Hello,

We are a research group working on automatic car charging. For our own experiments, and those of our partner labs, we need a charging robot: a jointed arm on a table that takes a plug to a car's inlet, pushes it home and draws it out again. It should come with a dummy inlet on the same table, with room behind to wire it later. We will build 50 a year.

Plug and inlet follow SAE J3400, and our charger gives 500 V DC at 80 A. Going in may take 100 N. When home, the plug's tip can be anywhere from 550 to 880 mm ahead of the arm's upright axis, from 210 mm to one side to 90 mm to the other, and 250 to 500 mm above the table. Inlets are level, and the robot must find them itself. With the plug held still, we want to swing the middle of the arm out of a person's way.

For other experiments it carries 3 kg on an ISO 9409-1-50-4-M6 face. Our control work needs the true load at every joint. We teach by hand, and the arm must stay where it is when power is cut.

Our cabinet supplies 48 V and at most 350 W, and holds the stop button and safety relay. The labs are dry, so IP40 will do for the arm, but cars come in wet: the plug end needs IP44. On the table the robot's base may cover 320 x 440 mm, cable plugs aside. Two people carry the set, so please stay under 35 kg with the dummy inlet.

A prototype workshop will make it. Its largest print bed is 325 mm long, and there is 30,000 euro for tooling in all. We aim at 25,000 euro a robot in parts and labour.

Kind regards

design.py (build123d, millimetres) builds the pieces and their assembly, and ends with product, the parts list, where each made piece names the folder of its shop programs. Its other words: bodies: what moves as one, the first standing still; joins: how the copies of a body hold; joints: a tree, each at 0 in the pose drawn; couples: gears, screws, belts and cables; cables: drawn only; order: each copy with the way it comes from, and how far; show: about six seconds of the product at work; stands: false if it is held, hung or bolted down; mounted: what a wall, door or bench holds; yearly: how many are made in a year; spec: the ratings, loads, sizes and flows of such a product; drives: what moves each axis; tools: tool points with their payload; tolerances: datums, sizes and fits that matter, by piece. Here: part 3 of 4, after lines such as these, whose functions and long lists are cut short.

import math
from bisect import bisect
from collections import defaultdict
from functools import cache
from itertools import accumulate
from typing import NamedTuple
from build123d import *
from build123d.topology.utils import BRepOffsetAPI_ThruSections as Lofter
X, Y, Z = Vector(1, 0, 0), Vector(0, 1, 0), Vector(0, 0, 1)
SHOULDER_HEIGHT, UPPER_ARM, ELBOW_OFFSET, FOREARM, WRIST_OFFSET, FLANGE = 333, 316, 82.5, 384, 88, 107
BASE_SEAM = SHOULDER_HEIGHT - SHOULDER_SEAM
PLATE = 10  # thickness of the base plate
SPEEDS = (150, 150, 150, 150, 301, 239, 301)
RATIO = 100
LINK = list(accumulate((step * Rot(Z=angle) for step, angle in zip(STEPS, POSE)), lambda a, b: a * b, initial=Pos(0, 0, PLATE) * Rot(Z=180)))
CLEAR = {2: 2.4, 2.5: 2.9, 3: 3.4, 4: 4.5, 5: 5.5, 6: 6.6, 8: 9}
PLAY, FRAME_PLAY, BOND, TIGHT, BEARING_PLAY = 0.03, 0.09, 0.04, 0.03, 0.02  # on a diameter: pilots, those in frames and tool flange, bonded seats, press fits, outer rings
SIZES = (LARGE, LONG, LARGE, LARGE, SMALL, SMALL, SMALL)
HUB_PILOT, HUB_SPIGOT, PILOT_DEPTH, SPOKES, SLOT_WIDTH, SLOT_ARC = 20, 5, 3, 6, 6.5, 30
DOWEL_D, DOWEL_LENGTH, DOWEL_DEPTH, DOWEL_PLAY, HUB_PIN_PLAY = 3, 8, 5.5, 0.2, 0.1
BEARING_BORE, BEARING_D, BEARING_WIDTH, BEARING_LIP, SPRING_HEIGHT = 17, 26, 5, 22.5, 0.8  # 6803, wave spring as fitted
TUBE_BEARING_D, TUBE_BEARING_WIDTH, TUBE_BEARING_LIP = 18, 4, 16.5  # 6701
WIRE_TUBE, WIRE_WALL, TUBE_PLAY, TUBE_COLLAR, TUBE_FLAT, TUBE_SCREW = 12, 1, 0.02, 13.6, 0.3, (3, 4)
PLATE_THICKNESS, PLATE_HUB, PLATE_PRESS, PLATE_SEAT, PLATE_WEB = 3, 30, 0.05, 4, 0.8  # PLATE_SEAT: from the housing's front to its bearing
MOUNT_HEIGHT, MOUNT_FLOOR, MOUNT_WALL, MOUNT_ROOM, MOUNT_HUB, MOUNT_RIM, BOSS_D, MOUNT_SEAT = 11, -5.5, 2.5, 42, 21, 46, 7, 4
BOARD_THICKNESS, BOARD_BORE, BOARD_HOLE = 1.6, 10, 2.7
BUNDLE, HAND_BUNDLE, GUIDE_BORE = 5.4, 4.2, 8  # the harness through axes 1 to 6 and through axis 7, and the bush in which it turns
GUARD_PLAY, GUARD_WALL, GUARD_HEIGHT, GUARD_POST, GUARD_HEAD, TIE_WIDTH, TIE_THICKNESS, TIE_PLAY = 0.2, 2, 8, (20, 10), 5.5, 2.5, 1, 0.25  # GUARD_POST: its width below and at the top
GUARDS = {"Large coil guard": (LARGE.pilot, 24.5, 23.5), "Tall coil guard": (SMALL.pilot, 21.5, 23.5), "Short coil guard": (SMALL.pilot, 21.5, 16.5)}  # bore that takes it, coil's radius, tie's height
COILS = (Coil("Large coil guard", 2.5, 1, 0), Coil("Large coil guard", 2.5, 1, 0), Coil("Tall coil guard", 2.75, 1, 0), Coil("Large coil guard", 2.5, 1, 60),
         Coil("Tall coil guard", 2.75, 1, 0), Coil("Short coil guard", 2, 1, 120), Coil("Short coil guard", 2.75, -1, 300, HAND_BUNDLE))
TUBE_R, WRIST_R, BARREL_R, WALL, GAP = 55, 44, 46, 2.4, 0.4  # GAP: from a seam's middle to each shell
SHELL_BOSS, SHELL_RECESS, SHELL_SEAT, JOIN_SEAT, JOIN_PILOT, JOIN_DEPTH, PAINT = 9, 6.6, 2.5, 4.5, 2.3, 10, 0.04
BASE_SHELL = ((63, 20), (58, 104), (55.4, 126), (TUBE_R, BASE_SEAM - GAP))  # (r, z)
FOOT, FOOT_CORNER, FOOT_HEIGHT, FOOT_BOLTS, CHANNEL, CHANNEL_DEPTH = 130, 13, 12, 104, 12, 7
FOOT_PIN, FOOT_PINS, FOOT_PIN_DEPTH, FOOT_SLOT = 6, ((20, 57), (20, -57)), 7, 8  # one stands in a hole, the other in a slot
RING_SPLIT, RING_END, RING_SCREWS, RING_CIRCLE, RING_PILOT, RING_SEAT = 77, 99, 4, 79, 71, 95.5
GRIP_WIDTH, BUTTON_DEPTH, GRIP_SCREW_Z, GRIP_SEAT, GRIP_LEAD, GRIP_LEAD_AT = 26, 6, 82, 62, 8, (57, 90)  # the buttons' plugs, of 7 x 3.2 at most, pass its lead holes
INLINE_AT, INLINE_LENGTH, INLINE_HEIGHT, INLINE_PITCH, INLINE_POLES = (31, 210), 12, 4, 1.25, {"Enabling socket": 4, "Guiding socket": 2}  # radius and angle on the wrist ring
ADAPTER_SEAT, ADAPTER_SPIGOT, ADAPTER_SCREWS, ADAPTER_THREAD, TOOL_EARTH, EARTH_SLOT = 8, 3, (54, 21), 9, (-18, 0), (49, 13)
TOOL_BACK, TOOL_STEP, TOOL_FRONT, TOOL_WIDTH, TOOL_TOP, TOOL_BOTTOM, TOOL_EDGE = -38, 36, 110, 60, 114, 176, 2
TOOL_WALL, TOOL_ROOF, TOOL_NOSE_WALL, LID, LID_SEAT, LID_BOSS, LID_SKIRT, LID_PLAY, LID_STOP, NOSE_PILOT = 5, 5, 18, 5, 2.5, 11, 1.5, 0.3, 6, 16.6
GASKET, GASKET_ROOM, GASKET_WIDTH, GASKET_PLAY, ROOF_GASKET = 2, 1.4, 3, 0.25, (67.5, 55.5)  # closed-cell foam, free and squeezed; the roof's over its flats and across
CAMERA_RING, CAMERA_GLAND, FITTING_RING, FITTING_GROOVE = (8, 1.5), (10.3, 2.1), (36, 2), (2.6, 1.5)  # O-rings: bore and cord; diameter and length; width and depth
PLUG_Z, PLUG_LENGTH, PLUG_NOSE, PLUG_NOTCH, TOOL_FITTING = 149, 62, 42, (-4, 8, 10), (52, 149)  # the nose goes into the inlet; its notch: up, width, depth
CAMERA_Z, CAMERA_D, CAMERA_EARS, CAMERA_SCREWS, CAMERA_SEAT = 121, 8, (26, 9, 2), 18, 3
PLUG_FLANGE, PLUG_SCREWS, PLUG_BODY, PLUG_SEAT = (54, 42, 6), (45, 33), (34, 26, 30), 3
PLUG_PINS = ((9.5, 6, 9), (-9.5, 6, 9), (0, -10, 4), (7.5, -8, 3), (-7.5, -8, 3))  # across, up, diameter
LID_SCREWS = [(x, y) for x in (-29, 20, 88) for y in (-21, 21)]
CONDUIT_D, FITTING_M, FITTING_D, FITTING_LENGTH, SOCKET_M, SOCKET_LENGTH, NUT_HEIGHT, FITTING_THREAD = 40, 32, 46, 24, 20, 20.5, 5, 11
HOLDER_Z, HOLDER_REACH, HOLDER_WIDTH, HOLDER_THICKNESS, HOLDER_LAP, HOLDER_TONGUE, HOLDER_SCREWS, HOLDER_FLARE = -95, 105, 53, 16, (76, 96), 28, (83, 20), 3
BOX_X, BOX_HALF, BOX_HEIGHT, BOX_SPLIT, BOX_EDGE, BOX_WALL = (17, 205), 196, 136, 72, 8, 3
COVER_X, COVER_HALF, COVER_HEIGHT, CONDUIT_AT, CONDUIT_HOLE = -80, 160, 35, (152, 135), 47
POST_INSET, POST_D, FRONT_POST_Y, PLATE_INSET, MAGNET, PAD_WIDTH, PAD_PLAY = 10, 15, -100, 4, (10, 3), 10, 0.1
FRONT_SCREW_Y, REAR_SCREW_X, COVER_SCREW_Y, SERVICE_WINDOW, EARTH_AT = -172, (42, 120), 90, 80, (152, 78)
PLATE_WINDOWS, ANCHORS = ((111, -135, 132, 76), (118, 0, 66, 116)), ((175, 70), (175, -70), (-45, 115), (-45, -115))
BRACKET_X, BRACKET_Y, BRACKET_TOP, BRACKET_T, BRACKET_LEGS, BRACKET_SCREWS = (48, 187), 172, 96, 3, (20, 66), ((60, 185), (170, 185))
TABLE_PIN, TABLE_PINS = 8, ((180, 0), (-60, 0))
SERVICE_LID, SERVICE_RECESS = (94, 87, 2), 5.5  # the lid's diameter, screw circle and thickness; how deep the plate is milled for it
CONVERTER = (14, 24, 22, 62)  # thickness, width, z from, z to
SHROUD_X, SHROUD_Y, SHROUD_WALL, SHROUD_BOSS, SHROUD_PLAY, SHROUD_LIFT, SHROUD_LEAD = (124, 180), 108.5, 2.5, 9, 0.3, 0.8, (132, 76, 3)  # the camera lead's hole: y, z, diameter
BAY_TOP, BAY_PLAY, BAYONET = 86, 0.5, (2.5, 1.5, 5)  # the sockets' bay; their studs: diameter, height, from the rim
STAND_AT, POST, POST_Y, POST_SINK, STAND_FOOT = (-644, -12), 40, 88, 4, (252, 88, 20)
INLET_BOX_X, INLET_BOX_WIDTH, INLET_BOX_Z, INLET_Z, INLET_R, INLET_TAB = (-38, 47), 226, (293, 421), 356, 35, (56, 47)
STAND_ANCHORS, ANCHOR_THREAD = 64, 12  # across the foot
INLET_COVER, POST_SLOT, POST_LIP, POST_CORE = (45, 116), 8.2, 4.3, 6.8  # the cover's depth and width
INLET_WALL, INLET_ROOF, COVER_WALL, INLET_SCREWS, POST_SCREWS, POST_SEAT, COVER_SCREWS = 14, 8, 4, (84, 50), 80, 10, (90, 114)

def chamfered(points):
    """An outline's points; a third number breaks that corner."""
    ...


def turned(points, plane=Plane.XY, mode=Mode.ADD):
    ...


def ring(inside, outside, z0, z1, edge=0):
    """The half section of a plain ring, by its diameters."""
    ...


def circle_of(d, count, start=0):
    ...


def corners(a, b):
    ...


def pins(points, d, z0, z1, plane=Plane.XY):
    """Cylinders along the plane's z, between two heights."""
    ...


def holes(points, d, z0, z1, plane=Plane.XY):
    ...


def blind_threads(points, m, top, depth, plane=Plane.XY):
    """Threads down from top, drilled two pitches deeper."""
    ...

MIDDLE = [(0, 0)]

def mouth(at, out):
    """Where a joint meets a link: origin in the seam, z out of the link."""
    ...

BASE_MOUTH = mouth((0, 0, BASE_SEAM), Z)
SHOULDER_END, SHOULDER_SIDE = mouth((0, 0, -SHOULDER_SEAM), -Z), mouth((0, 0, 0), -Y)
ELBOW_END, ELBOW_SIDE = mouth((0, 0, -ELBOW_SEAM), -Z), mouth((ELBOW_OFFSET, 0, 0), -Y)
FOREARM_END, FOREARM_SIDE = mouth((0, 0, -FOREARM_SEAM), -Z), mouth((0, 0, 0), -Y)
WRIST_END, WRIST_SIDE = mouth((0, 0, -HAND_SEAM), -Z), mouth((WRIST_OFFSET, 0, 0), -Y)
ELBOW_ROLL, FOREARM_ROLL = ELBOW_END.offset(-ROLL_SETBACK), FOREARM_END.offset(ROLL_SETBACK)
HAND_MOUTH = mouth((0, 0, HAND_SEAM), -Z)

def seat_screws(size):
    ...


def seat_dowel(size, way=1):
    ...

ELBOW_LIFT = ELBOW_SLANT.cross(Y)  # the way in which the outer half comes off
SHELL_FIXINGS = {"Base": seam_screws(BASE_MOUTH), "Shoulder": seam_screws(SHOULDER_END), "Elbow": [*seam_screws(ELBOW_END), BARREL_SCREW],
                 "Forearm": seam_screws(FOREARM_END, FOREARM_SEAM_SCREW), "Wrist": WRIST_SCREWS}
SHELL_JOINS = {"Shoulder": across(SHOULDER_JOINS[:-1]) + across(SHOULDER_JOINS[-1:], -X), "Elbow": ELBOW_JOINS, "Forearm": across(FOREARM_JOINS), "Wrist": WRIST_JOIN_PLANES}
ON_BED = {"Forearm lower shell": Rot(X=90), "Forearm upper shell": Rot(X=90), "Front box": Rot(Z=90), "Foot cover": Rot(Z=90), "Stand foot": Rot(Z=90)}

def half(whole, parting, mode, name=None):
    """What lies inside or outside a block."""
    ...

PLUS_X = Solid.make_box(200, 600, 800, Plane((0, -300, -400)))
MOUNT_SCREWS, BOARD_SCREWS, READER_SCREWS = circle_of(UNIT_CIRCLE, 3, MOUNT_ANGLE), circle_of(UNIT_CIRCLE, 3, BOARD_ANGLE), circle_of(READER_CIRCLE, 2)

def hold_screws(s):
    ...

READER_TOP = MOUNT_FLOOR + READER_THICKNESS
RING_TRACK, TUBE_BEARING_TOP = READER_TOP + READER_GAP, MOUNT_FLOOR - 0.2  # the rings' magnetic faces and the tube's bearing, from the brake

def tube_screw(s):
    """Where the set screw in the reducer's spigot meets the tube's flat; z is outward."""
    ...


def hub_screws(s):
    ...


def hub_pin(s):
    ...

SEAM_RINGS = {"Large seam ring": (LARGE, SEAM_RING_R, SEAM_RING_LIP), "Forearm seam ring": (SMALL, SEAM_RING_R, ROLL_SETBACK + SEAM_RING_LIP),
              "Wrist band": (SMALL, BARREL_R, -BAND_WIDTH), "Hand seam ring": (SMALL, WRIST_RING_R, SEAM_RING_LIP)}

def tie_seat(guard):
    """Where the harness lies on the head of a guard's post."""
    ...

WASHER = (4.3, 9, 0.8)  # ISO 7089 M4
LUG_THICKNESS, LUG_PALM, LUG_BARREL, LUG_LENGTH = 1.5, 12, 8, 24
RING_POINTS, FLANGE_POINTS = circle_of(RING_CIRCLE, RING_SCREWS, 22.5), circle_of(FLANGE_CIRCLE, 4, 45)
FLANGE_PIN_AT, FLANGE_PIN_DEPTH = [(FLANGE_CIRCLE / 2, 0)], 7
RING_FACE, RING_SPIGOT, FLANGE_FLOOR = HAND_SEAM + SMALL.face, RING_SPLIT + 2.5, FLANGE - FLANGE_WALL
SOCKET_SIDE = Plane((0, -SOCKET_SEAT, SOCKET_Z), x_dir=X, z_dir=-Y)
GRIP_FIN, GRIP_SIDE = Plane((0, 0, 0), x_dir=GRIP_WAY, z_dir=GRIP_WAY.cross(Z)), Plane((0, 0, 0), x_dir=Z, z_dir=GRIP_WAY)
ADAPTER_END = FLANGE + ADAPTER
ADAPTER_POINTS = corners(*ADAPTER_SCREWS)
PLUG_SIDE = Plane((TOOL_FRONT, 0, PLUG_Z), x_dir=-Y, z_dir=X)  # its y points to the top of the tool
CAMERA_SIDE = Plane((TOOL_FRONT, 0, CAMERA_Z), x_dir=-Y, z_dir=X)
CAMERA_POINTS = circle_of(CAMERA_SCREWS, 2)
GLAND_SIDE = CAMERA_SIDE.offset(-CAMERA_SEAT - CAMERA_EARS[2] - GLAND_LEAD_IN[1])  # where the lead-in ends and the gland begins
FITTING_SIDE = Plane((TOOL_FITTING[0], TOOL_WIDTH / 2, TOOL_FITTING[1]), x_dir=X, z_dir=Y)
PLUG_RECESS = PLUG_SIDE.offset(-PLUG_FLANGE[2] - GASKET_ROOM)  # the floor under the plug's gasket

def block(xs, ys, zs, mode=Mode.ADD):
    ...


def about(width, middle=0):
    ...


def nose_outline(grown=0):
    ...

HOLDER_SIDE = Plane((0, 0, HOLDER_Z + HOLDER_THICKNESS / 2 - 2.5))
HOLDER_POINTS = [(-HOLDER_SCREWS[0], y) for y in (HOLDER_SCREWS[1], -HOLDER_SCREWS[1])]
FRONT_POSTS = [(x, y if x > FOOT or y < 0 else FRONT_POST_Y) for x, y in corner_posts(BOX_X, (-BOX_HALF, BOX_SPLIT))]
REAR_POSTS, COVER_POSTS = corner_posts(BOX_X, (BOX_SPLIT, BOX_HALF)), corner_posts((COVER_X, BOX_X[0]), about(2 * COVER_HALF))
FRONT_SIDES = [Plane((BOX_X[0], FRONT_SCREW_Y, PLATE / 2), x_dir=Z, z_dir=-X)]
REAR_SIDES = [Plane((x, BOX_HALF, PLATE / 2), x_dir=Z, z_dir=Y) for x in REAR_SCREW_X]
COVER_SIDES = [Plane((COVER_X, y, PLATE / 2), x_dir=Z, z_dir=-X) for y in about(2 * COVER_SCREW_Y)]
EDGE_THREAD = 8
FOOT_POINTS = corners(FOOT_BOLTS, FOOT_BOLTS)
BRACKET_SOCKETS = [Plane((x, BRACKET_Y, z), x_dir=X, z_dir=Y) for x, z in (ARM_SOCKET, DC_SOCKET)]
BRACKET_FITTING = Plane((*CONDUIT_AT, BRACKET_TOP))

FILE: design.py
PLATE_PINS = [(-x, -y) for x, y in FOOT_PINS]
SERVICE_POINTS = circle_of(SERVICE_LID[1], 3, 60)
SHROUD_SCREWS = [(x, SHROUD_Y + SHROUD_BOSS / 2) for x in (SHROUD_X[0] + SHROUD_BOSS / 2, SHROUD_X[1] - SHROUD_BOSS / 2)]


def plate_outline():
    with BuildSketch() as outline:
        for (x0, x1), half in ((BOX_X, BOX_HALF), ((COVER_X, BOX_X[1]), COVER_HALF)):
            with Locations(((x0 + x1) / 2, 0)):
                Rectangle(x1 - x0 - 2 * PLATE_INSET, 2 * (half - PLATE_INSET))
        fillet(outline.vertices(), 5)
        Circle(SERVICE_WINDOW / 2, mode=Mode.SUBTRACT)  # the drive board of axis 1 comes out here, from under the table
        for x, y, long, wide in PLATE_WINDOWS:
            with Locations((x, y)):
                RectangleRounded(long, wide, 12, mode=Mode.SUBTRACT)
    return outline.sketch


def make_base_plate():
    with BuildPart() as plate:
        extrude(plate_outline(), PLATE, dir=Z)
        holes([*FOOT_POINTS, *ANCHORS], 8, 0, PLATE)
        holes([*BRACKET_SCREWS, EARTH_AT], 5, 0, PLATE)
        holes(PLATE_PINS, FOOT_PIN - TIGHT, 0, PLATE)
        holes(TABLE_PINS, TABLE_PIN, 0, PLATE)
        holes(MIDDLE, SERVICE_LID[0] + 0.4, 0, SERVICE_RECESS)
        holes(SERVICE_POINTS, 3, 0, PLATE)
        for side in FRONT_SIDES + REAR_SIDES + COVER_SIDES:
            blind_threads(MIDDLE, 4, -PLATE_INSET, EDGE_THREAD, side)
    return plate.part


def make_service_lid():
    """It closes the service window from below, and its screws' heads stay within the plate."""
    with BuildPart() as lid:
        turned(ring(0, SERVICE_LID[0], SERVICE_RECESS - SERVICE_LID[2], SERVICE_RECESS))
        holes(SERVICE_POINTS, CLEAR[3], 0, PLATE)
    return lid.part


def make_socket_bracket():
    t, (foot, top) = BRACKET_T, BRACKET_LEGS
    with BuildPart() as bracket:
        with BuildSketch(Plane.YZ.offset(BRACKET_X[0])) as side:
            Polygon((BRACKET_Y + foot, PLATE), (BRACKET_Y + foot, PLATE + t), (BRACKET_Y, PLATE + t), (BRACKET_Y, BRACKET_TOP), (BRACKET_Y - top, BRACKET_TOP),
                    (BRACKET_Y - top, BRACKET_TOP - t), (BRACKET_Y - t, BRACKET_TOP - t), (BRACKET_Y - t, PLATE), align=None)
            for r, places in ((t, ((BRACKET_Y, PLATE + t), (BRACKET_Y - t, BRACKET_TOP - t))), (2 * t, ((BRACKET_Y - t, PLATE), (BRACKET_Y, BRACKET_TOP)))):
                fillet([v for v in side.vertices() if (round(v.X), round(v.Y)) in places], r)
        extrude(amount=BRACKET_X[1] - BRACKET_X[0], dir=X)
        holes(BRACKET_SCREWS, CLEAR[5], PLATE, PLATE + t)
        holes(SHROUD_SCREWS, CLEAR[3], BRACKET_TOP - t, BRACKET_TOP)
        for at, m in zip([*BRACKET_SOCKETS, BRACKET_FITTING], (SOCKET_M, FITTING_M, FITTING_M)):
            holes(MIDDLE, m + 0.5, 0, -t, at)
    return bracket.part


def make_terminal_shroud():
    """With the bracket and the plate it makes a room of its own for the charging cores; its sides follow the bracket's bends."""
    t, top, back, floor = BRACKET_T, BRACKET_TOP - BRACKET_T, BRACKET_Y - BRACKET_T - SHROUD_PLAY, PLATE + SHROUD_LIFT
    with BuildPart() as shroud:
        with BuildSketch(Plane.YZ.offset(SHROUD_X[0])) as side:
            Polygon((SHROUD_Y, floor), (back + 1.2, floor), (back + 1.2, floor + 0.5), (back, PLATE + t), (back, top), (SHROUD_Y, top), align=None)
            fillet(side.vertices().group_by(Axis.Y)[-1].sort_by(Axis.X)[-1], t)
        extrude(amount=SHROUD_X[1] - SHROUD_X[0], dir=X)
        block((SHROUD_X[0] + SHROUD_WALL, SHROUD_X[1] - SHROUD_WALL), (SHROUD_Y + SHROUD_WALL, BRACKET_Y), (0, top), Mode.SUBTRACT)
        for x, y in SHROUD_SCREWS:
            block(about(SHROUD_BOSS, x), about(SHROUD_BOSS, y), (floor, top))
        holes(SHROUD_SCREWS, JOIN_PILOT, top, top - JOIN_DEPTH - 2)
        holes([SHROUD_LEAD[:2]], SHROUD_LEAD[2], SHROUD_X[0], SHROUD_X[0] + SHROUD_WALL, Plane.YZ)
        block(about(LUG_BARREL, EARTH_AT[0]), (SHROUD_Y, SHROUD_Y + SHROUD_WALL), (0, PLATE + LUG_BARREL + 1), Mode.SUBTRACT)
    return shroud.part


def make_camera_converter():
    """It stands on the shroud's side, in the camera's lead."""
    with BuildPart() as converter:
        block((SHROUD_X[0] - CONVERTER[0], SHROUD_X[0]), about(CONVERTER[1], SHROUD_LEAD[0]), CONVERTER[2:])
    return converter.part


def hood(outer, inner, height, posts, sides):
    """An open-bottomed cover with rounded edges, posts for magnets and pads for screws; it clears the robot's foot."""
    with BuildPart() as cover:
        for (xs, ys), top, r, mode in ((outer, height, BOX_EDGE, Mode.ADD), (inner, height - BOX_WALL, BOX_EDGE - BOX_WALL, Mode.SUBTRACT)):
            with BuildPart(mode=mode) as body:
                block(xs, ys, (0.4, top))
                fillet(body.edges().group_by(Axis.Z)[1:][0] + body.edges().group_by(Axis.Z)[-1], r)
                for x, y in posts if mode == Mode.SUBTRACT else []:
                    block(about(POST_D, x), about(POST_D, y), (PLATE, height), Mode.SUBTRACT)
        holes(posts, MAGNET[0] + 0.2, PLATE, PLATE + MAGNET[1])
        for side in sides:
            with BuildSketch(side):
                Rectangle(PLATE - 0.8, PAD_WIDTH)
            extrude(amount=PAD_PLAY - PLATE_INSET)
            holes(MIDDLE, CLEAR[4], 0, -PLATE_INSET, side)
        turned([(0, 0), (BASE_SHELL[0][0] + 2 * GAP, 0), *((r + 2 * GAP, z + PLATE) for r, z in BASE_SHELL), (0, BASE_SEAM + PLATE - GAP)], mode=Mode.SUBTRACT)
    return cover.part


def inset(span):
    return span[0] + BOX_WALL, span[1] - BOX_WALL


@cache
def base_box():
    ys = about(2 * BOX_HALF)
    with BuildPart() as box:
        add(hood((BOX_X, ys), (inset(BOX_X), inset(ys)), BOX_HEIGHT, FRONT_POSTS + REAR_POSTS, FRONT_SIDES + REAR_SIDES))
        block((0, 2 * BOX_X[0]), about(2 * (COVER_HALF - PLATE_INSET) + 12), (0, PLATE + 0.5), Mode.SUBTRACT)  # it steps over the plate and the foot
        block((0, FOOT / 2 + 1), about(FOOT + 2), (0, PLATE + FOOT_HEIGHT + 1), Mode.SUBTRACT)
        collar_end = BRACKET_TOP + FITTING_LENGTH - 4  # a collar closes round the conduit's fitting
        add(pins([CONDUIT_AT], CONDUIT_HOLE + 2 * BOX_WALL, collar_end, BOX_HEIGHT - 1))
        holes([CONDUIT_AT], CONDUIT_HOLE, collar_end, BOX_HEIGHT)
        # The sockets stand in an open bay, with room for fingers round their plugs' coupling rings of 32 and 46. Its reveal closes on the bracket
        back, sill = BRACKET_Y + BAY_PLAY, PLATE + BRACKET_T + BAY_PLAY
        with BuildSketch(Plane.YZ.offset(BRACKET_X[0] - 1)) as reveal:
            Polygon(*chamfered([(back, sill, BRACKET_T), (BOX_HALF, sill), (BOX_HALF, BAY_TOP + BOX_WALL), (back, BAY_TOP + BOX_WALL)]), align=None)
        extrude(reveal.sketch, BRACKET_X[1] - BRACKET_X[0] + 2, dir=X)
        block(inset(BRACKET_X), (back, BOX_HALF), (sill, BAY_TOP), Mode.SUBTRACT)
    return box.part


BEHIND_SPLIT = Solid.make_box(400, 200, 200, Plane((-100, BOX_SPLIT, -10)))  # the box is longer than the printer's bed


def make_front_box():
    return half(base_box(), BEHIND_SPLIT, Mode.SUBTRACT, "Front box")


def make_rear_box():
    return half(base_box(), BEHIND_SPLIT, Mode.INTERSECT)


def make_foot_cover():
    xs, ys = (COVER_X, BOX_X[1]), about(2 * COVER_HALF)
    return half(hood((xs, ys), (inset(xs), inset(ys)), COVER_HEIGHT, COVER_POSTS, COVER_SIDES), Pos(X=BOX_X[0] - 0.3) * PLUS_X, Mode.SUBTRACT, "Foot cover")


# ================================================================ Test stand, about the middle between its posts
POST_POINTS = [(0, POST_Y), (0, -POST_Y)]
POST_ENDS = (STAND_FOOT[2] - POST_SINK, INLET_BOX_Z[1] - INLET_ROOF)
POST_THREAD, FOOT_SEAT, FOOT_RECESS, FOOT_EDGE, FOOT_ROUND, SOCKET_ROUND = 20, 8.5, 15, 1, 6, 3.2
INLET_SIDE = Plane((INLET_BOX_X[1], 0, INLET_Z), x_dir=Y, z_dir=X)
COVER_SIDE = Plane((INLET_BOX_X[0], 0, sum(INLET_BOX_Z) / 2), x_dir=Y, z_dir=-X)
CLAMP_POINTS, COVER_POINTS, POST_BACK = corners(2 * POST_Y, POST_SCREWS), corners(*COVER_SCREWS), INLET_BOX_X[0] + POST / 2  # POST_BACK: from the box's back
INLET_ROOM = (INLET_COVER[1] - 2 * COVER_WALL, INLET_BOX_Z[1] - INLET_BOX_Z[0] - 2 * INLET_WALL)
SLOT_OUTLINE = [(POST / 2, POST_SLOT / 2), (POST / 2 - POST_LIP, POST_SLOT / 2), (POST / 2 - POST_LIP, 10), (13, 10), (7.5, 4.5)]
POST_CORNER, POST_HOLE, POST_PLAY = 15.5, 5, 0.4


def post_sockets(points, z0, z1):
    for x, y in points:
        block(about(POST + POST_PLAY, x), about(POST + POST_PLAY, y), (z0, z1), Mode.SUBTRACT)


def make_stand_foot():
    """It is metal, so that the posts' screws keep their preload under the push of the plug."""
    points = [point[::-1] for point in POST_POINTS]
    with BuildPart() as foot:
        with BuildSketch():
            RectangleRounded(*STAND_FOOT[:2], FOOT_ROUND)
        extrude(amount=STAND_FOOT[2])
        chamfer(foot.faces().sort_by(Axis.Z)[-1].edges(), FOOT_EDGE)
        with BuildSketch(Plane.XY.offset(POST_ENDS[0])):
            with Locations(*points):
                RectangleRounded(POST + POST_PLAY, POST + POST_PLAY, SOCKET_ROUND)
        extrude(amount=POST_SINK, mode=Mode.SUBTRACT)
        holes(points, CLEAR[8], 0, STAND_FOOT[2])
        holes(points, FOOT_RECESS, 0, FOOT_SEAT)
        blind_threads(corners(2 * POST_Y, STAND_ANCHORS), 6, 0, ANCHOR_THREAD, mouth((0, 0, 0), -Z))  # for screws from under the table
    return foot.part


def post_section():
    """Aluminium profile 40 x 40, slot 8."""
    with BuildSketch() as profile:
        RectangleRounded(POST, POST, 3)
        with PolarLocations(0, 4):
            Polygon(*SLOT_OUTLINE, *[(x, -y) for x, y in SLOT_OUTLINE[::-1]], align=None, mode=Mode.SUBTRACT)
        with Locations(*corners(2 * POST_CORNER, 2 * POST_CORNER)):
            Circle(POST_HOLE / 2, mode=Mode.SUBTRACT)
        Circle(POST_CORE / 2, mode=Mode.SUBTRACT)
    return profile.sketch


def make_stand_post():
    with BuildPart() as post:
        extrude(post_section(), POST_ENDS[1] - POST_ENDS[0], dir=Z)
        holes(MIDDLE, 8, 0, POST_THREAD)
    return post.part


def make_slot_nut():
    with BuildPart() as nut:
        block(about(20), about(13), (-4.5, 0))
        block(about(20), about(POST_SLOT - 0.4), (0, POST_LIP - 1))
        holes(MIDDLE, 6, -5, 5)
    return nut.part


def bezel_outline(grown=0):
    with BuildSketch() as bezel:
        Circle(INLET_R + grown)
        with Locations((0, INLET_TAB[1] / 2)):
            RectangleRounded(INLET_TAB[0] + 2 * grown, INLET_TAB[1] + 2 * grown, 6)
    return bezel.sketch

def make_inlet_box():
    with BuildPart() as box:
        block(INLET_BOX_X, about(INLET_BOX_WIDTH), INLET_BOX_Z)
        fillet([edge for edge in box.edges() if edge.center().Z > INLET_BOX_Z[0] + 1], 4)
        extrude(INLET_SIDE * bezel_outline(0.3), INLET_WALL, dir=-X, mode=Mode.SUBTRACT)
        holes(POST_POINTS, 5, *INLET_BOX_Z)
        post_sockets([(x + POST_PLAY / 2, y) for x, y in POST_POINTS], INLET_BOX_Z[0], POST_ENDS[1])  # its back wall bears on the posts
        block((INLET_BOX_X[0], INLET_BOX_X[1] - INLET_WALL), about(INLET_ROOM[0]), about(INLET_ROOM[1], COVER_SIDE.origin.Z), Mode.SUBTRACT)
        holes(corners(*INLET_SCREWS), 2.8, -INLET_WALL, -3, INLET_SIDE)
        holes(COVER_POINTS, 2.8, 0, -11, COVER_SIDE)
        holes(CLAMP_POINTS, CLEAR[6], 0, POST_BACK, COVER_SIDE)
        holes(CLAMP_POINTS, 11, 0, POST_BACK + POST_SEAT, COVER_SIDE)
    return box.part


def make_inlet_cover():
    """A hood behind the inlet, level with the box's top."""
    with BuildPart() as cover:
        block((INLET_BOX_X[0] - INLET_COVER[0], INLET_BOX_X[0]), about(INLET_COVER[1]), INLET_BOX_Z)
        fillet([edge for edge in cover.edges() if edge.center().Z > INLET_BOX_Z[0] + 1 and edge.center().X < INLET_BOX_X[0] - 1], 4)
        with BuildSketch(COVER_SIDE):
            Rectangle(*INLET_ROOM)
        extrude(amount=INLET_COVER[0] - COVER_WALL, mode=Mode.SUBTRACT)
        holes(COVER_POINTS, 3.8, 0, COVER_WALL, COVER_SIDE)
        holes(COVER_POINTS, 7.5, COVER_WALL, INLET_COVER[0], COVER_SIDE)
    return cover.part


INLET_FLANGE, INLET_MOUTH = 4, 8


def make_charging_inlet():
    """SAE J3400 (NACS) vehicle inlet; z = 0 on the box's face."""
    with BuildPart() as inlet:
        extrude(bezel_outline(), INLET_WALL, dir=-Z)
        with BuildSketch(Plane.XY.offset(-INLET_WALL)):
            RectangleRounded(INLET_SCREWS[0] + 14, 2 * INLET_R + 6, 6)
        extrude(amount=-INLET_FLANGE)
        turned(ring(0, 56, -PLUG_NOSE - 14, -INLET_WALL))
        holes(corners(*INLET_SCREWS), 3.8, -INLET_WALL, -INLET_WALL - INLET_FLANGE)
        turned([(0, 0), (INLET_R - 4, 0), (24, -INLET_MOUTH), (0, -INLET_MOUTH)], mode=Mode.SUBTRACT)
        extrude(nose_outline(0.8), PLUG_NOSE + 2, dir=-Z, mode=Mode.SUBTRACT)
        for x, y, d in PLUG_PINS:
            add(pins([(x, y)], d - 1.5, -PLUG_NOSE - 2, 22 - PLUG_NOSE))
    return inlet.part


# ================================================================ Where each copy stands, what joins it, and the order of assembly
def on(at, plane):
    """A plane of a link, placed in the product."""
    return at * Location(plane)


AT = [LINK[0], LINK[1] * Rot(Z=180), on(LINK[2], Plane((0, 0, 0), x_dir=-X, z_dir=Y)), LINK[3], on(LINK[4], Plane((-ELBOW_OFFSET, 0, 0), x_dir=X, z_dir=-Y)),
      LINK[5], on(LINK[6], Plane((WRIST_OFFSET, 0, 0), x_dir=-X, z_dir=Y)), LINK[7]]  # the frames in which the links are drawn
BODY = ["base", *(f"link {k}" for k in range(1, 8))]
AXES = ("base turn", "shoulder", "arm roll", "elbow", "forearm roll", "wrist", "flange turn")
MOTOR_SEATS = [on(at, seat) for at, seat in zip(AT, (BASE_MOUTH, SHOULDER_SIDE, SHOULDER_END, ELBOW_SIDE, ELBOW_ROLL, FOREARM_SIDE, WRIST_END))]
OUTPUT_SEATS = [on(at, seat) * Rot(X=180) for at, seat in zip(AT[1:], (SHOULDER_END, SHOULDER_SIDE, ELBOW_END, ELBOW_SIDE, FOREARM_ROLL, WRIST_SIDE, HAND_MOUTH))]
WORLD, STAND, UNDER = Pos(), Pos(*STAND_AT), Rot(X=180)
PLACES, BODIES, JOINS, ORDER, COUPLES, DRIVES = defaultdict(list), defaultdict(list), [], [], [], []


def put(piece, body, at):
    PLACES[piece].append(at * ON_BED[piece].inverse() if piece in ON_BED else at)
    BODIES[body].append(copy := f"{piece}-{len(PLACES[piece])}")
    return copy


def put_all(piece, body, at, points, z=0, turn=WORLD):
    return [put(piece, body, at * Pos(x, y, z) * turn) for x, y in points]


def way(at, direction=Z):
    """A direction of that frame, in the product's."""
    return [round(c, 5) for c in (at * Pos(direction)).position - at.position]


def step(copies, at, direction, travel):
    return {"put": [copies] if isinstance(copies, str) else copies, "from": way(at, direction), "travel": travel}


def first(copy):
    return {"put": [copy]}


def group(name, steps, at, direction, travel):
    return [{"group": name, "steps": steps}, step("@" + name, at, direction, travel)]


def join(how, *pairs):
    JOINS.extend([*pair, how] for pair in pairs)


def dowel_in(frame, body, seat, s):
    """The pin that clocks a joint's flange on a frame's seat."""
    pin, = put_all("Clocking pin", body, seat, seat_dowel(s), -s.face - DOWEL_DEPTH)
    join("press", (pin, frame))
    return step(pin, seat, Z, 40)


def motor_unit(k, frame):
    """Builds the drive of axis k + 1 on the bench and screws it into its frame."""
    s, seat, out, fixed, turning, spinning = SIZES[k], MOTOR_SEATS[k], OUTPUT_SEATS[k], BODY[k], BODY[k + 1], f"rotor {k + 1}"
    sized, shared = (lambda piece, body, at=seat: put(f"{s.name} {piece}", body, at)), (lambda piece, body, z: put(f"{s.kin.name} {piece}", body, seat * Pos(Z=z)))
    housing, stator, spline, outer = (sized(p, fixed) for p in ("motor housing", "stator", "circular spline", "reducer outer ring"))
    rotor, shaft, generator = (sized(p, spinning) for p in ("rotor", "rotor shaft", "wave generator"))
    plate = shared("bearing plate", fixed, s.front - s.kin.front)
    brake, disc, hub = (shared(p, body, s.back - s.kin.back) for p, body in (("brake", fixed), ("brake disc", spinning), ("brake hub", spinning)))
    output, flexspline, wire_tube = (sized(p, turning, out) for p in ("reducer output", "flexspline", "wire tube"))
    front, rear = ([put(f"Bearing {side} ring", body, seat * Pos(0, 0, z - BEARING_WIDTH)) for side, body in (("inner", spinning), ("outer", fixed))] for z in (s.front - PLATE_SEAT, s.floor))
    spring = put("Wave spring", fixed, seat * Pos(0, 0, s.floor - BEARING_WIDTH - SPRING_HEIGHT))
    plate_seal, nose_seal = put("Plate seal", fixed, seat * Pos(0, 0, s.front - PLATE_SEAT + PLATE_WEB)), put("Nose seal", turning, out * Pos(0, 0, s.gear_back) * UNDER)
    back, board_top = seat * Pos(0, 0, s.mount), seat * Pos(0, 0, s.board - BOARD_THICKNESS) * UNDER
    mount, reader, board = put("Board mount", fixed, back), put("Encoder reader", fixed, back), put("Drive board", fixed, seat * Pos(0, 0, s.board) * UNDER)
    steady = [put(f"Tube bearing {side} ring", body, back * Pos(0, 0, TUBE_BEARING_TOP - TUBE_BEARING_WIDTH)) for side, body in (("inner", turning), ("outer", fixed))]
    motor_ring, output_ring = put("Motor encoder ring", spinning, back), put("Output encoder ring", turning, out * Pos(0, 0, s.mount))
    seam, grommet = put(list(SEAM_RINGS)[max(k - 3, 0)], fixed, seat), put("Lead grommet", fixed, seat * Pos(Z=s.back))
    board_bush, tube_bush = put("Board bush" if COILS[k].bundle == BUNDLE else "Hand board bush", fixed, board_top), put("Harness bush", turning, out * Pos(0, 0, s.output + HUB_SPIGOT))
    # The outer rings slip into their seats, so that no press goes through the balls. A retainer that a puller breaks holds them,
    # the rear one while the wave spring preloads it, so that the wave generator's thrust is held both ways.
    join("glue", (stator, housing), (rotor, shaft), (front[1], plate), (rear[1], housing), (steady[1], mount), (output_ring, wire_tube))
    join("press", (plate, housing), (front[0], shaft), (rear[0], shaft), (generator, shaft), (hub, shaft), (motor_ring, shaft), (seam, outer), (grommet, housing),
         (plate_seal, plate), (nose_seal, flexspline), (board_bush, board), (tube_bush, wire_tube))
    COUPLES.append({"follows": f"{AXES[k]} rotor", "drive": AXES[k], "ratio": -RATIO, "between": [generator, flexspline], "unit": True})
    DRIVES.append({"joint": AXES[k], "by": [stator, rotor], **RATINGS[s.name], "speed": SPEEDS[k], "brake": True})
    unit = [first(housing), step(stator, seat, Z, 60), step(grommet, seat, -Z, 10), step(spring, seat, Z, 60),
            *group(f"rotor shaft {k + 1}", [first(shaft), step(rotor, seat, Z, 80), step(front, seat, Z, 55), step(rear, seat, -Z, 40)], seat, Z, 80),
            *group(f"bearing plate {k + 1}", [first(plate), step(plate_seal, seat, Z, 10)], seat, Z, 50),
            # Each press on the shaft is backed at its other end, which is still free.
            step([brake, disc, hub], seat, -Z, 40), step(motor_ring, seat, -Z, 25), step(generator, seat, Z, 40),
            # The gear stands on flange sealant, and comes off again by its two holding screws and the set screw.
            *group(f"gear {k + 1}", [{"put": [spline, outer, output, flexspline]}, step(nose_seal, seat, -Z, 45)], seat, Z, 45),
            step(put_all(f"{s.name} holding screw, thread lock", fixed, seat, hold_screws(s), s.hold_seat), seat, Z, 45),
            *group(f"wire tube {k + 1}", [first(wire_tube), step(output_ring, seat, Z, 120)], seat, -Z, 130),
            *group(f"board mount {k + 1}", [first(mount), step(steady, seat, Z, 15), step(reader, seat, Z, 15),
                                            step(put_all("Reader screw, thread lock", fixed, back, READER_SCREWS, READER_TOP), seat, Z, 15)], seat, -Z, 25),
            step(put_all(f"{s.kin.name} mount screw, thread lock", fixed, back, MOUNT_SCREWS, -MOUNT_SEAT, UNDER), seat, -Z, 40),
            step(put("Tube set screw, thread lock", turning, on(out, tube_screw(s).offset(TUBE_SCREW[1]))), out, -Y, 10), step(board, seat, -Z, 15),
            step(put_all("Board screw, thread lock", fixed, board_top, BOARD_SCREWS), seat, -Z, 15), step(board_bush, seat, -Z, 10), step(tube_bush, seat, Z, 10)]
    ORDER.extend([dowel_in(frame, fixed, seat, s), *group(f"motor unit {k + 1}", unit, seat, Z, 120),
                  step(put_all(f"{s.name} seat screw, thread lock", fixed, seat, seat_screws(s), s.gear_flange), seat, Z, 60), step(seam, seat, Z, 35)])


def guard_seat(k):
    return OUTPUT_SEATS[k] * Pos(Z=SIZES[k].face + PILOT_DEPTH - 0.5) * Rot(Z=COILS[k].angle)


def next_link(k, piece, shell=None):
    """Screws a torque flange to the frame of link k + 1, and that to the reducer of its axis. shell: gives the steps of a half shell that goes on first."""
    s, seat, body, coil = SIZES[k], OUTPUT_SEATS[k], BODY[k + 1], COILS[k]
    frame, flange = put(piece, body, AT[k + 1]), put(f"{s.kin.name} torque flange", body, seat * Pos(Z=s.longer))
    gauge, guard = put(f"{s.kin.name} strain gauge", body, seat * Pos(Z=s.longer) * Rot(Z=coil.angle + coil.hand * 360 / SPOKES)), put(coil.guard, body, guard_seat(k))
    tie = put("Harness tie" if coil.bundle == BUNDLE else "Hand harness tie", body, guard_seat(k) * Pos(tie_seat(coil.guard)))
    pin, = put_all("Clocking pin", body, seat, hub_pin(s), s.output + DOWEL_DEPTH - DOWEL_LENGTH)
    join("press", (pin, flange))  # to a stop, while the bare flange lies with its hub on the anvil; it slips into the reducer
    join("glue", (gauge, flange), (guard, frame))
    join("tie", (tie, guard))
    steps = [first(frame), dowel_in(frame, body, seat * UNDER, s), *group(f"coil guard {k + 1}", [first(guard), {"put": [tie], "in_place": "tied"}], seat, -Z, 65),
             *group(f"torque sensor {k + 1}", [first(flange), step(pin, seat, -Z, 15), step(gauge, seat, Z, 10)], seat, -Z, 30),
             step(put_all(f"{s.kin.name} rim screw, thread lock", body, seat, seat_screws(s), s.output, UNDER), seat, -Z, 30), *(shell() if shell else [])]
    ORDER.extend([*group(body, steps, seat, Z, 90), step(put_all(f"{s.kin.name} hub screw, thread lock", body, seat, hub_screws(s), s.face), seat, Z, 250)])
    return frame


def half_shell(k, piece, direction, fixings, joins=(), travel=90, sleeved=()):
    """The steps that put a half shell on link k, with its screws into the frame and into the other half. sleeved: the joins at which it brings a locating sleeve."""
    screws = [(put("Shell screw, locking patch", BODY[k], on(AT[k], at.offset(SHELL_SEAT))), on(AT[k], at)) for at in fixings]
    screws += [(put("Joining screw", BODY[k], on(AT[k], at.offset(JOIN_SEAT))), on(AT[k], at)) for at in joins]
    ways = defaultdict(list)
    for screw, at in screws:
        ways[tuple(way(at))].append(screw)
    cover, sleeves = put(piece, BODY[k], AT[k]), [put("Locating sleeve", BODY[k], on(AT[k], at)) for at in sleeved]
    join("glue", *((sleeve, cover) for sleeve in sleeves))
    steps = group(cover.lower(), [first(cover), step(sleeves, AT[k], -direction, 10)], AT[k], direction, travel) if sleeves else [step(cover, AT[k], direction, travel)]
    return [*steps, *(step(copies, WORLD, Vector(out), 60) for out, copies in ways.items())]


def last(piece):
    return f"{piece}-{len(PLACES[piece])}"


def fitting(piece, body, at, m, wall):
    """A threaded fitting through a wall, and its lock nut."""
    return [step(put(piece, body, at), at, Z, 40), step(put(f"Lock nut M{m}", body, at * Pos(0, 0, -wall)), at, -Z, 12)]


def conduit_end(body, at, wall):
    return [step(put("Fitting O-ring", body, at * Pos(Z=FITTING_GROOVE[1] - FITTING_RING[1] / 2)), at, Z, 40), *fitting("Conduit fitting", body, at, FITTING_M, wall)]


def cover(piece, posts, sides):
    hood_copy, magnets = put(piece, "base", WORLD), put_all("Cover magnet", "base", WORLD, posts, PLATE)
    join("glue", *((magnet, hood_copy) for magnet in magnets))
    join("magnet", *((magnet, "Base plate-1") for magnet in magnets))
    return [*group(piece.lower(), [first(hood_copy), step(magnets, WORLD, -Z, 25)], WORLD, Z, 190),
            step([put("Cover screw", "base", Location(side)) for side in sides], WORLD, sides[0].z_dir, 20)]


def earthed(body, at):
    """A lug under a screw of its own."""
    return [step(put("Earth lug", body, at), at, Z, 60), step(put("Earth screw", body, at * Pos(Z=LUG_THICKNESS)), at, Z, 60)]


def holder(k, shells):
    foot, bow, strap = (put(f"Holder {piece}", BODY[k], AT[k]) for piece in ("foot", "bow", "strap"))
    join("tie", (strap, foot), *((strap, shell) for shell in shells))
    return [step(foot, AT[k], -X, 40), {"put": [strap], "in_place": "tied"}, step(bow, AT[k], -X, 40), step(put_all("Joining screw", BODY[k], on(AT[k], HOLDER_SIDE), HOLDER_POINTS), AT[k], Z, 20)]


# "rated" is what the gear bears in steady work at ratio 100: 87 N m with the long cup of size 25, 47 and 16 with the flat cups of sizes 25 and 17.
# The controller holds each joint's mean torque under it, and allows 87 and 24 for seconds, as when axis 6 pushes the plug home with 17.5.
# Shut in its barrel, a motor lasts at 16 kPa in its air gap; with 78% through the gear that is 92 N m from the long motor, 66 from the large and 23 from the small.
# "peak" is the flat gears' own and, at 7.5 A, the large and the long motor's. The limits fall as the winding's or the board's thermistor passes 100 C.
RATINGS = {"Long": {"rated": 87, "peak": 110}, "Large": {"rated": 47, "peak": 110}, "Small": {"rated": 16, "peak": 36}}
FIX, JOIN = SHELL_FIXINGS, SHELL_JOINS

# Base
BASE_EARTH, FOOT_DOWELS = Pos(*EARTH_AT, PLATE), put_all("Locating pin", "base", WORLD, PLATE_PINS, PLATE - FOOT_PIN_DEPTH + 1)
join("press", *((pin, "Base plate-1") for pin in FOOT_DOWELS))
ORDER += [first(put("Base plate", "base", WORLD)), step(FOOT_DOWELS, WORLD, Z, 15), step(put("Base frame", "base", AT[0]), WORLD, Z, 30),
          step(put_all("Foot screw, thread lock", "base", WORLD, FOOT_POINTS, PLATE + FOOT_HEIGHT), WORLD, Z, 130),
          step(put("Socket bracket", "base", WORLD), WORLD, Z, 30), step(put_all("Bracket screw", "base", WORLD, BRACKET_SCREWS, PLATE + BRACKET_T), WORLD, Z, 100),
          *fitting("Arm socket", "base", Location(BRACKET_SOCKETS[0]), SOCKET_M, BRACKET_T), *fitting("Charger socket", "base", Location(BRACKET_SOCKETS[1]), FITTING_M, BRACKET_T),
          *conduit_end("base", Location(BRACKET_FITTING), BRACKET_T), step(put("Terminal shroud", "base", WORLD), WORLD, -Y, 70),
          step(put_all("Joining screw", "base", WORLD, SHROUD_SCREWS, BRACKET_TOP), WORLD, Z, 30), step(put("Camera converter", "base", WORLD), WORLD, -X, 30),
          *earthed("base", BASE_EARTH)]
join("glue", ("Camera converter-1", "Terminal shroud-1"))
motor_unit(0, "Base frame-1")
for turn in (WORLD, Rot(Z=180)):
    at = AT[0] * turn
    ORDER += [step(put("Base shell", "base", at), at, X, 90), step([put("Shell screw, locking patch", "base", on(at, p.offset(SHELL_SEAT))) for p in FIX["Base"][:2]], at, X, 60)]
ORDER += cover("Front box", FRONT_POSTS, FRONT_SIDES) + cover("Rear box", REAR_POSTS, REAR_SIDES) + cover("Foot cover", COVER_POSTS, COVER_SIDES)
ORDER += [step(put("Service lid", "base", WORLD), WORLD, -Z, 30),
          step(put_all("Shell screw, locking patch", "base", WORLD, SERVICE_POINTS, SERVICE_RECESS - SERVICE_LID[2], UNDER), WORLD, -Z, 30)]
# For service the front and outer half shells come off, and bare the boards. The back half of link 2 follows with the shoulder at 60 degrees;
# the elbows' inner halves are sprung over the seam ring, with the elbow at a right angle and the halves beside them off.
# Links 1 and 2
motor_unit(1, next_link(0, "Shoulder frame"))
ORDER += half_shell(1, "Shoulder back shell", X, FIX["Shoulder"][:2], sleeved=JOIN["Shoulder"][:2]) + half_shell(1, "Shoulder front shell", -X, FIX["Shoulder"][2:], JOIN["Shoulder"], 110)
motor_unit(2, next_link(1, "Shoulder frame", lambda: half_shell(2, "Shoulder back shell", X, FIX["Shoulder"][:2], sleeved=JOIN["Shoulder"][:2])))
ORDER += half_shell(2, "Shoulder front shell", -X, FIX["Shoulder"][2:], JOIN["Shoulder"], 110)
# Links 3 and 4
for k in (3, 4):
    motor_unit(k, next_link(k - 1, "Elbow frame", lambda: half_shell(k, "Elbow inner shell", Vector(16, 1, -12.5).normalized(), FIX["Elbow"][:2], travel=140)))
    ORDER += half_shell(k, "Elbow outer shell", ELBOW_LIFT, FIX["Elbow"][2:], JOIN["Elbow"], 160) + holder(k, [last("Elbow inner shell"), last("Elbow outer shell")])
# Links 5 and 6
motor_unit(5, next_link(4, "Forearm frame"))
ORDER += half_shell(5, "Forearm lower shell", X, FIX["Forearm"][:2], sleeved=JOIN["Forearm"][:2]) + half_shell(5, "Forearm upper shell", -X, FIX["Forearm"][2:], JOIN["Forearm"])
motor_unit(6, next_link(5, "Wrist frame"))
ORDER += [*half_shell(6, "Wrist cap shell", Y, FIX["Wrist"]), step(put("Keypad", BODY[6], AT[6]), AT[6], -Y, 70), *half_shell(6, "Wrist side shell", -Y, [], JOIN["Wrist"], 50, JOIN["Wrist"][:2])]
join("glue", ("Keypad-1", "Wrist cap shell-1"))
# Link 7 and the tool
HAND, TOOL, GRIP = BODY[7], AT[7], on(AT[7], GRIP_FIN)
HAND_EARTH, UNDER_ROOF = TOOL * Pos(*TOOL_EARTH, ADAPTER_END) * Rot(Z=-90), TOOL * Pos(Z=ADAPTER_END + TOOL_ROOF)
INLINE = {name: TOOL * Rot(Z=INLINE_AT[1]) * Pos(INLINE_AT[0], 0, RING_SPIGOT + n * INLINE_HEIGHT) for n, name in enumerate([*INLINE_POLES, "Tool fuse"])}
next_link(6, "Wrist ring")
ORDER += [*(step(put(name, HAND, at), TOOL, Z, 20) for name, at in INLINE.items()),
          *group("flange", [first(put("Tool flange", HAND, TOOL)), step(put("Flange socket", HAND, on(TOOL, SOCKET_SIDE)), TOOL, Y, 20),
                            *(step(put(f"Socket {piece}", HAND, on(TOOL, SOCKET_SIDE)), TOOL, -Y, 20) for piece in ("nut", "cap"))], TOOL, Z, 25),
          step(put_all("Flange screw, thread lock", HAND, TOOL, RING_POINTS, RING_SEAT), TOOL, Z, 40), step(put("Guiding grip", HAND, GRIP), GRIP, X, 15),
          step(put_all("Grip screw, locking patch", HAND, on(TOOL, GRIP_SIDE), [(GRIP_SCREW_Z, 0)], GRIP_SEAT), GRIP, X, 50),
          step(put("Guiding button", HAND, GRIP), GRIP, Z, 15), step(put("Enabling button", HAND, GRIP), GRIP, -Z, 15),
          *group("adapter", [first(put("Tool adapter", HAND, TOOL)), step(put_all("Locating pin", HAND, TOOL, FLANGE_PIN_AT, FLANGE - 6), TOOL, -Z, 15)], TOOL, Z, 20),
          step(put_all("Adapter screw, thread lock", HAND, TOOL, FLANGE_POINTS, FLANGE + ADAPTER_SEAT), TOOL, Z, 30),
          *group("tool box", [first(put("Tool box", HAND, TOOL)), step(put("Roof gasket", HAND, TOOL * Pos(Z=ADAPTER_END + GASKET_ROOM - GASKET)), TOOL, -Z, 15),
                              step(put("Plug gasket", HAND, on(TOOL, PLUG_RECESS)), TOOL, X, 15)], TOOL, Z, 20),
          step(put_all("Washer M4", HAND, UNDER_ROOF, ADAPTER_POINTS), TOOL, Z, 70), step(put_all("Tool box screw, locking patch", HAND, UNDER_ROOF, ADAPTER_POINTS, WASHER[2]), TOOL, Z, 70),
          *earthed(HAND, HAND_EARTH),
          *group("camera", [first(put("Camera", HAND, on(TOOL, CAMERA_SIDE))), step(put("Camera O-ring", HAND, on(TOOL, GLAND_SIDE.offset(-CAMERA_GLAND[1] / 2))), TOOL, -X, 15)], TOOL, X, 35),
          step(put_all("Joining screw", HAND, on(TOOL, CAMERA_SIDE), CAMERA_POINTS, -CAMERA_SEAT), TOOL, X, 25),
          step(put("Charging plug", HAND, on(TOOL, PLUG_SIDE)), TOOL, X, 40),
          step(put_all("Plug screw", HAND, on(TOOL, PLUG_SIDE), corners(*PLUG_SCREWS), -PLUG_SEAT), TOOL, X, 85),
          *conduit_end(HAND, on(TOOL, FITTING_SIDE), TOOL_WALL),
          *group("lid", [first(put("Tool lid", HAND, TOOL)), step(put("Lid gasket", HAND, TOOL * Pos(Z=TOOL_BOTTOM - LID - GASKET)), TOOL, -Z, 10)], TOOL, Z, 15),
          step(put_all("Joining screw", HAND, TOOL, LID_SCREWS, TOOL_BOTTOM - LID + LID_SEAT), TOOL, Z, 25)]
join("glue", ("Guiding button-1", "Guiding grip-1"), ("Enabling button-1", "Guiding grip-1"), ("Enabling socket-1", "Wrist ring-1"), ("Guiding socket-1", "Enabling socket-1"),
     ("Tool fuse-1", "Guiding socket-1"))
join("glue", ("Roof gasket-1", "Tool box-1"), ("Plug gasket-1", "Tool box-1"), ("Lid gasket-1", "Tool lid-1"))  # the foam is self-adhesive
join("press", (last("Locating pin"), "Tool adapter-1"))
# Test stand
ORDER += [step(put("Stand foot", "base", STAND), WORLD, Z, 30), step(put_all("Stand post", "base", STAND, POST_POINTS, POST_ENDS[0]), WORLD, Z, 20),
          step(put_all("Stand screw, thread lock", "base", STAND, POST_POINTS, FOOT_SEAT, UNDER), WORLD, -Z, 35),
          *(step(put_all("Slot nut", "base", on(STAND, COVER_SIDE), row, POST_BACK - POST_LIP, Rot(Z=90)), WORLD, Z, 120) for row in (CLAMP_POINTS[:2], CLAMP_POINTS[2:])),
          *group("inlet box", [first(put("Inlet box", "base", STAND)), step(put("Charging inlet", "base", on(STAND, INLET_SIDE)), WORLD, -X, 90),
                               step(put_all("Plug screw", "base", on(STAND, INLET_SIDE), corners(*INLET_SCREWS), -INLET_WALL - INLET_FLANGE, UNDER), WORLD, -X, 80)], WORLD, Z, 130),
          step(put_all("Post screw", "base", on(STAND, COVER_SIDE), CLAMP_POINTS, POST_BACK + POST_SEAT), WORLD, -X, 40),
          step(put("Inlet cover", "base", STAND), WORLD, -X, 20), step(put_all("Plug screw", "base", on(STAND, COVER_SIDE), COVER_POINTS, COVER_WALL), WORLD, -X, 60)]


# ================================================================ Cables
class Plug(NamedTuple):
    at: tuple  # the middle of its contacts on the drive board
    turn: float  # the way in which their numbers rise
    poles: int
    pitch: float = 1  # JST SH, entered from above
    height: float = 6.3  # as mated
    rows: int = 1


NANO_FIT = (2.5, 15.6)  # Molex, latched, 8 A a contact. Its three-pole plug and the eight-pole SH pass the wire tube, one after the other.
PLUGS = {"power in": Plug((-6, 16.5), 180, 3, *NANO_FIT), "power out": Plug((4, 16.5), 180, 3, *NANO_FIT), "motor": Plug((-10.5, -13.9), 0, 8, *NANO_FIT, 2),
         "signals in": Plug((16.5, 0), 90, 8), "signals out": Plug((22.5, 0), 90, 8), "gauge": Plug((10.3, 0), 90, 5),
         "encoder": Plug((9, -15.5), 180, 6), "brake": Plug((0, -17), 180, 2), "keypad": Plug((18.5, -11), 180, 3)}
POWER_CORE, THIN_CORE, SIGNAL_CABLE, HEAVY_CORE, BEND = 1.3, 0.7, 2.8, 7, 3.1  # AWG 20 and 28 in PTFE, eight of AWG 28 in a sheath, 16 mm2; bends in diameters
EARTH = "#9bc11c"
BOARD_TOPS = [seat * Pos(0, 0, s.board - BOARD_THICKNESS) * UNDER for seat, s in zip(MOTOR_SEATS, SIZES)]
# The corners of the harness's way inside each link, from its coil's tie to above the next drive board.
HARNESS_WAYS = ([(-90, -160, 32), (-90, -135, 32), (-90, -95, 3.5), (-90, 0, 3.5), (-30, 0, 3.5), (-6, -10, 25)],
                [(16, 28, -122), (0, 53, -67), (0, 85, -33), (0, 116, -33)],
                [(14, 62, -45), (0, 28, -72), (0, 8, -80)],
                [(16, 21, -54), (37, 37, -28), (51, 49, -22), (58, 92, -18)],
                [(46, 44, -21), (18, 30, -24)],
                [(10, 22, -200), (0, 50, -160), (0, 73, -130), (0, 86, -95), (0, 88, -40)],
                [(53, 33, 11), (36, 26, 33)])
COIL_LIFT, TIE_LEAD = 0.4, 7  # the coil's room over the hub screws; how far the harness runs straight on from its tie
CONDUIT_WAY = [(0, (-152, -135, 100)), (0, (-149, -137, 126)), (0, (-121, -149, 184)), (0, (-89, -144, 234)), (1, (90, 105, -45)), (2, (67, -35, -111)), (2, (88, -7, -159)),
               (3, (2 - HOLDER_REACH, 0, HOLDER_Z - 16)), (3, (-HOLDER_REACH, 0, HOLDER_Z)), (3, (-HOLDER_REACH, 0, HOLDER_Z + 17)), (3, (-91, 1, -28)), (3, (-36, 4, 34)), (3, (50, 2, 81)),
               (4, (-13, 2, 70)), (4, (-75, 1, 18)), (4, (1 - HOLDER_REACH, 0, HOLDER_Z + 30)), (4, (-HOLDER_REACH, 0, HOLDER_Z)), (4, (-HOLDER_REACH, 1, HOLDER_Z - 25)), (4, (-109, 15, -185)),
               (5, (-86, -52, -109)), (5, (-45, -100, -35)), (6, (43, 150, -28)), (7, (15, 141, 95)), (7, (39, 106, 130)), (7, (51, 60, 147)), (7, (TOOL_FITTING[0], 36, TOOL_FITTING[1]))]


def along(k, at, points):
    return [(k, (at * Pos(p)).position) for p in points]


def drawn(d, colour, through):
    return {"d": d, "finish": f"{colour} rubber", "through": [[BODY[k], [round(c, 2) for c in place], [round(c, 3) for c in heading]] for k, place, heading in through]}


def cable(d, colour, points):
    """points: (link, place); the cable runs through them in arcs."""
    places = [at for _, at in points]
    chords = [b - a for a, b in zip(places, places[1:])]
    heading = [(a.normalized() * b.length + b.normalized() * a.length).normalized() for a, b in zip(chords, chords[1:])]
    for k, (a, b) in enumerate(zip(chords, chords[1:])):  # a straight run leaves its arcs along their tangent
        if a.get_angle(b) < 0.1:
            heading[max(k - 1, 0)] = heading[min(k + 1, len(heading) - 1)] = a.normalized()
    first_way, last_way = (chord.normalized() * (2 * chord.normalized().dot(inner)) - inner for chord, inner in ((chords[0], heading[0]), (chords[-1], heading[-1])))
    return drawn(d, colour, [(*point, ahead) for point, ahead in zip(points, [first_way, *heading, last_way])])


def runs(points):
    return [(b - a).normalized() for (_, a), (_, b) in zip(points, points[1:])]


def rounded(d, points):
    """The stations of a way that runs straight from corner to corner, and rounds each."""
    ways, through = runs(points), []
    for (k, at), a, b in zip(points, [ways[0], *ways], [*ways, ways[-1]]):
        cut = max(BEND * d * math.tan(math.radians(a.get_angle(b)) / 2), 1.5)
        through += [(k, at - a * cut, a), (k, at + b * cut, b)] if a.get_angle(b) > 1 else [(k, at, (a + b).normalized())]
    return through


def lead(d, colour, points):
    return drawn(d, colour, rounded(d, points))


def beside(points, u, v, side=None):
    """The same way, moved aside by u and v across its first run, or by the vector side."""
    ways, moved = runs(points), []
    across_run = Plane((0, 0, 0), z_dir=ways[0])
    side = across_run.x_dir * u + across_run.y_dir * v if side is None else side
    for (k, at), a, b in zip(points, [ways[0], *ways], [*ways, ways[-1]]):
        mitre = (a + b).normalized()
        moved.append((k, at + side - a * (side.dot(mitre) / a.dot(mitre))))
        side -= mitre * (2 * side.dot(mitre))
    return moved


def ring_of(d, count):
    """Where cores lie that touch each other."""
    return circle_of(d / math.sin(math.pi / count), count)


def contacts(name):
    p = PLUGS[name]
    row = [(n - (p.poles / p.rows - 1) / 2) * p.pitch for n in range(p.poles // p.rows)]
    return [Vector(p.at) + Vector(u, (n - (p.rows - 1) / 2) * p.pitch).rotate(Axis.Z, p.turn) for n in range(p.rows) for u in row]


def over(k, at, name, d):
    """The corner above a place on a drive board from which a lead turns down into that plug."""
    return along(k, BOARD_TOPS[k], [(*tuple(at)[:2], PLUGS[name].height + BEND * d)])


def into(k, name, d, pole=None):
    at = PLUGS[name].at if pole is None else contacts(name)[pole]
    return over(k, at, name, d) + along(k, BOARD_TOPS[k], [(*tuple(at)[:2], 2)])


def plugged(k, name, d, colours, points, at):
    """Cores that lie side by side along a way, rise over the board at a place, and part to the contacts of a plug."""
    points = points + over(k, at, name, d)
    return [lead(d, colour, beside(points, *side) + into(k, name, d, n)) for n, (colour, side) in enumerate(zip(colours, ring_of(d, len(colours))))]

def coil_way(k, u, v):
    """The stations of a core behind axis k + 1: out of the wire tube, over to the coil's radius, and round to the tie. u, v: how far it lies under and inside the bundle's middle."""
    coil, seat = COILS[k], tie_seat(COILS[k].guard)
    r, count, low = GUARDS[coil.guard][1], round(8 * coil.turns), SIZES[k].hub_m + COIL_LIFT + coil.bundle / 2 - PILOT_DEPTH + 0.5
    bend, wider, eighths = r / (1 + math.sqrt(2)), seat.X - coil.bundle / 2 - r, circle_of(2, 8)
    stations = [((bend - (bend - u) * c, v, low - bend + (bend - u) * s), (s, 0, c)) for c, s in eighths[:3]]
    stations += [((bend + (bend - v) * s, bend - (bend - v) * c, low - u), (c, s, 0)) for c, s in eighths[1:4]]
    for n in range(1, count + 1):  # the last half turn widens to the post, and rises by the tie's thickness
        (c, s), (ease, out) = eighths[(n + 1) % 8], eighths[max(n + 4 - count, 0)]
        far, spread, climb = r - v + wider * (1 - ease) / 2, wider * out / 2, (seat.Z - TIE_THICKNESS - low) / count
        z, slope = low - u + climb * n + TIE_THICKNESS * (1 - ease) / 2, climb * 4 / math.pi * (n < count) + TIE_THICKNESS * out / 2
        stations.append(((far * c, far * s, z), (spread * c - far * s, spread * s + far * c, slope)))
    frame = guard_seat(k) * Rot(Z=-coil.hand * (360 * coil.turns + 45))
    return [(k + 1, (frame * Pos(x, coil.hand * y, z)).position, Vector(way(frame, Vector(a, coil.hand * b, c).normalized()))) for (x, y, z), (a, b, c) in stations]


def from_tie(k, place, corners=()):
    """A core's way on from the tie, at its place in the bundle."""
    (link, middle, ahead), own = coil_way(k, 0, 0)[-1], coil_way(k, *place)[-1][1]
    return beside([(link, middle), (link, middle + ahead * TIE_LEAD), *corners], 0, 0, own - middle)


def coiled(k, d, colour, name, pole, place, onward):
    """A core from its plug on the board of axis k + 1, through wire tube and coil, and onward."""
    coil = coil_way(k, *place)
    at = tuple((BOARD_TOPS[k].inverse() * Pos(coil[0][1])).position)[:2]
    to_coil = into(k, name, d, pole)[::-1] + over(k, at, name, d) + along(k, BOARD_TOPS[k], [(*at, 0)]) + [coil[0][:2]]
    return drawn(d, colour, rounded(d, to_coil) + coil[1:-1] + rounded(d, onward))


def branch(k, d, name, start, colours, places, points):
    """Cores that leave the bundle behind its tie, and run side by side to a socket on link k + 1."""
    return [coiled(k, d, colour, name, start + n, place, from_tie(k, place) + beside(points, *side))
            for n, (colour, place, side) in enumerate(zip(colours, places, ring_of(d, len(colours))))]


# The power cores and the gauge's lie round the signal cable; through axis 7, eleven thin cores lie round the power cores.
POWER_COLOURS, POWER_PLACES, GAUGE_PLACES = (EARTH, "black", "red"), circle_of(SIGNAL_CABLE + POWER_CORE, 3, 90), circle_of(SIGNAL_CABLE + THIN_CORE, 3, 30)
HAND_PLACES = circle_of(HAND_BUNDLE - THIN_CORE, 11)


def harness(k):
    """Three power cores and the signal cable, from the board of axis k or the arm socket to the next board."""
    corners = along(k, AT[k], HARNESS_WAYS[k])
    strands = [*((POWER_CORE, colour, "power", pole, place) for pole, (colour, place) in enumerate(zip(POWER_COLOURS, POWER_PLACES))), (SIGNAL_CABLE, "grey", "signals", None, (0, 0))]
    return [coiled(k - 1, d, colour, f"{kind} out", pole, place, from_tie(k - 1, place, corners) + into(k, f"{kind} in", d, pole)) if k
            else lead(d, colour, beside(corners, *place) + into(k, f"{kind} in", d, pole)) for d, colour, kind, pole, place in strands]
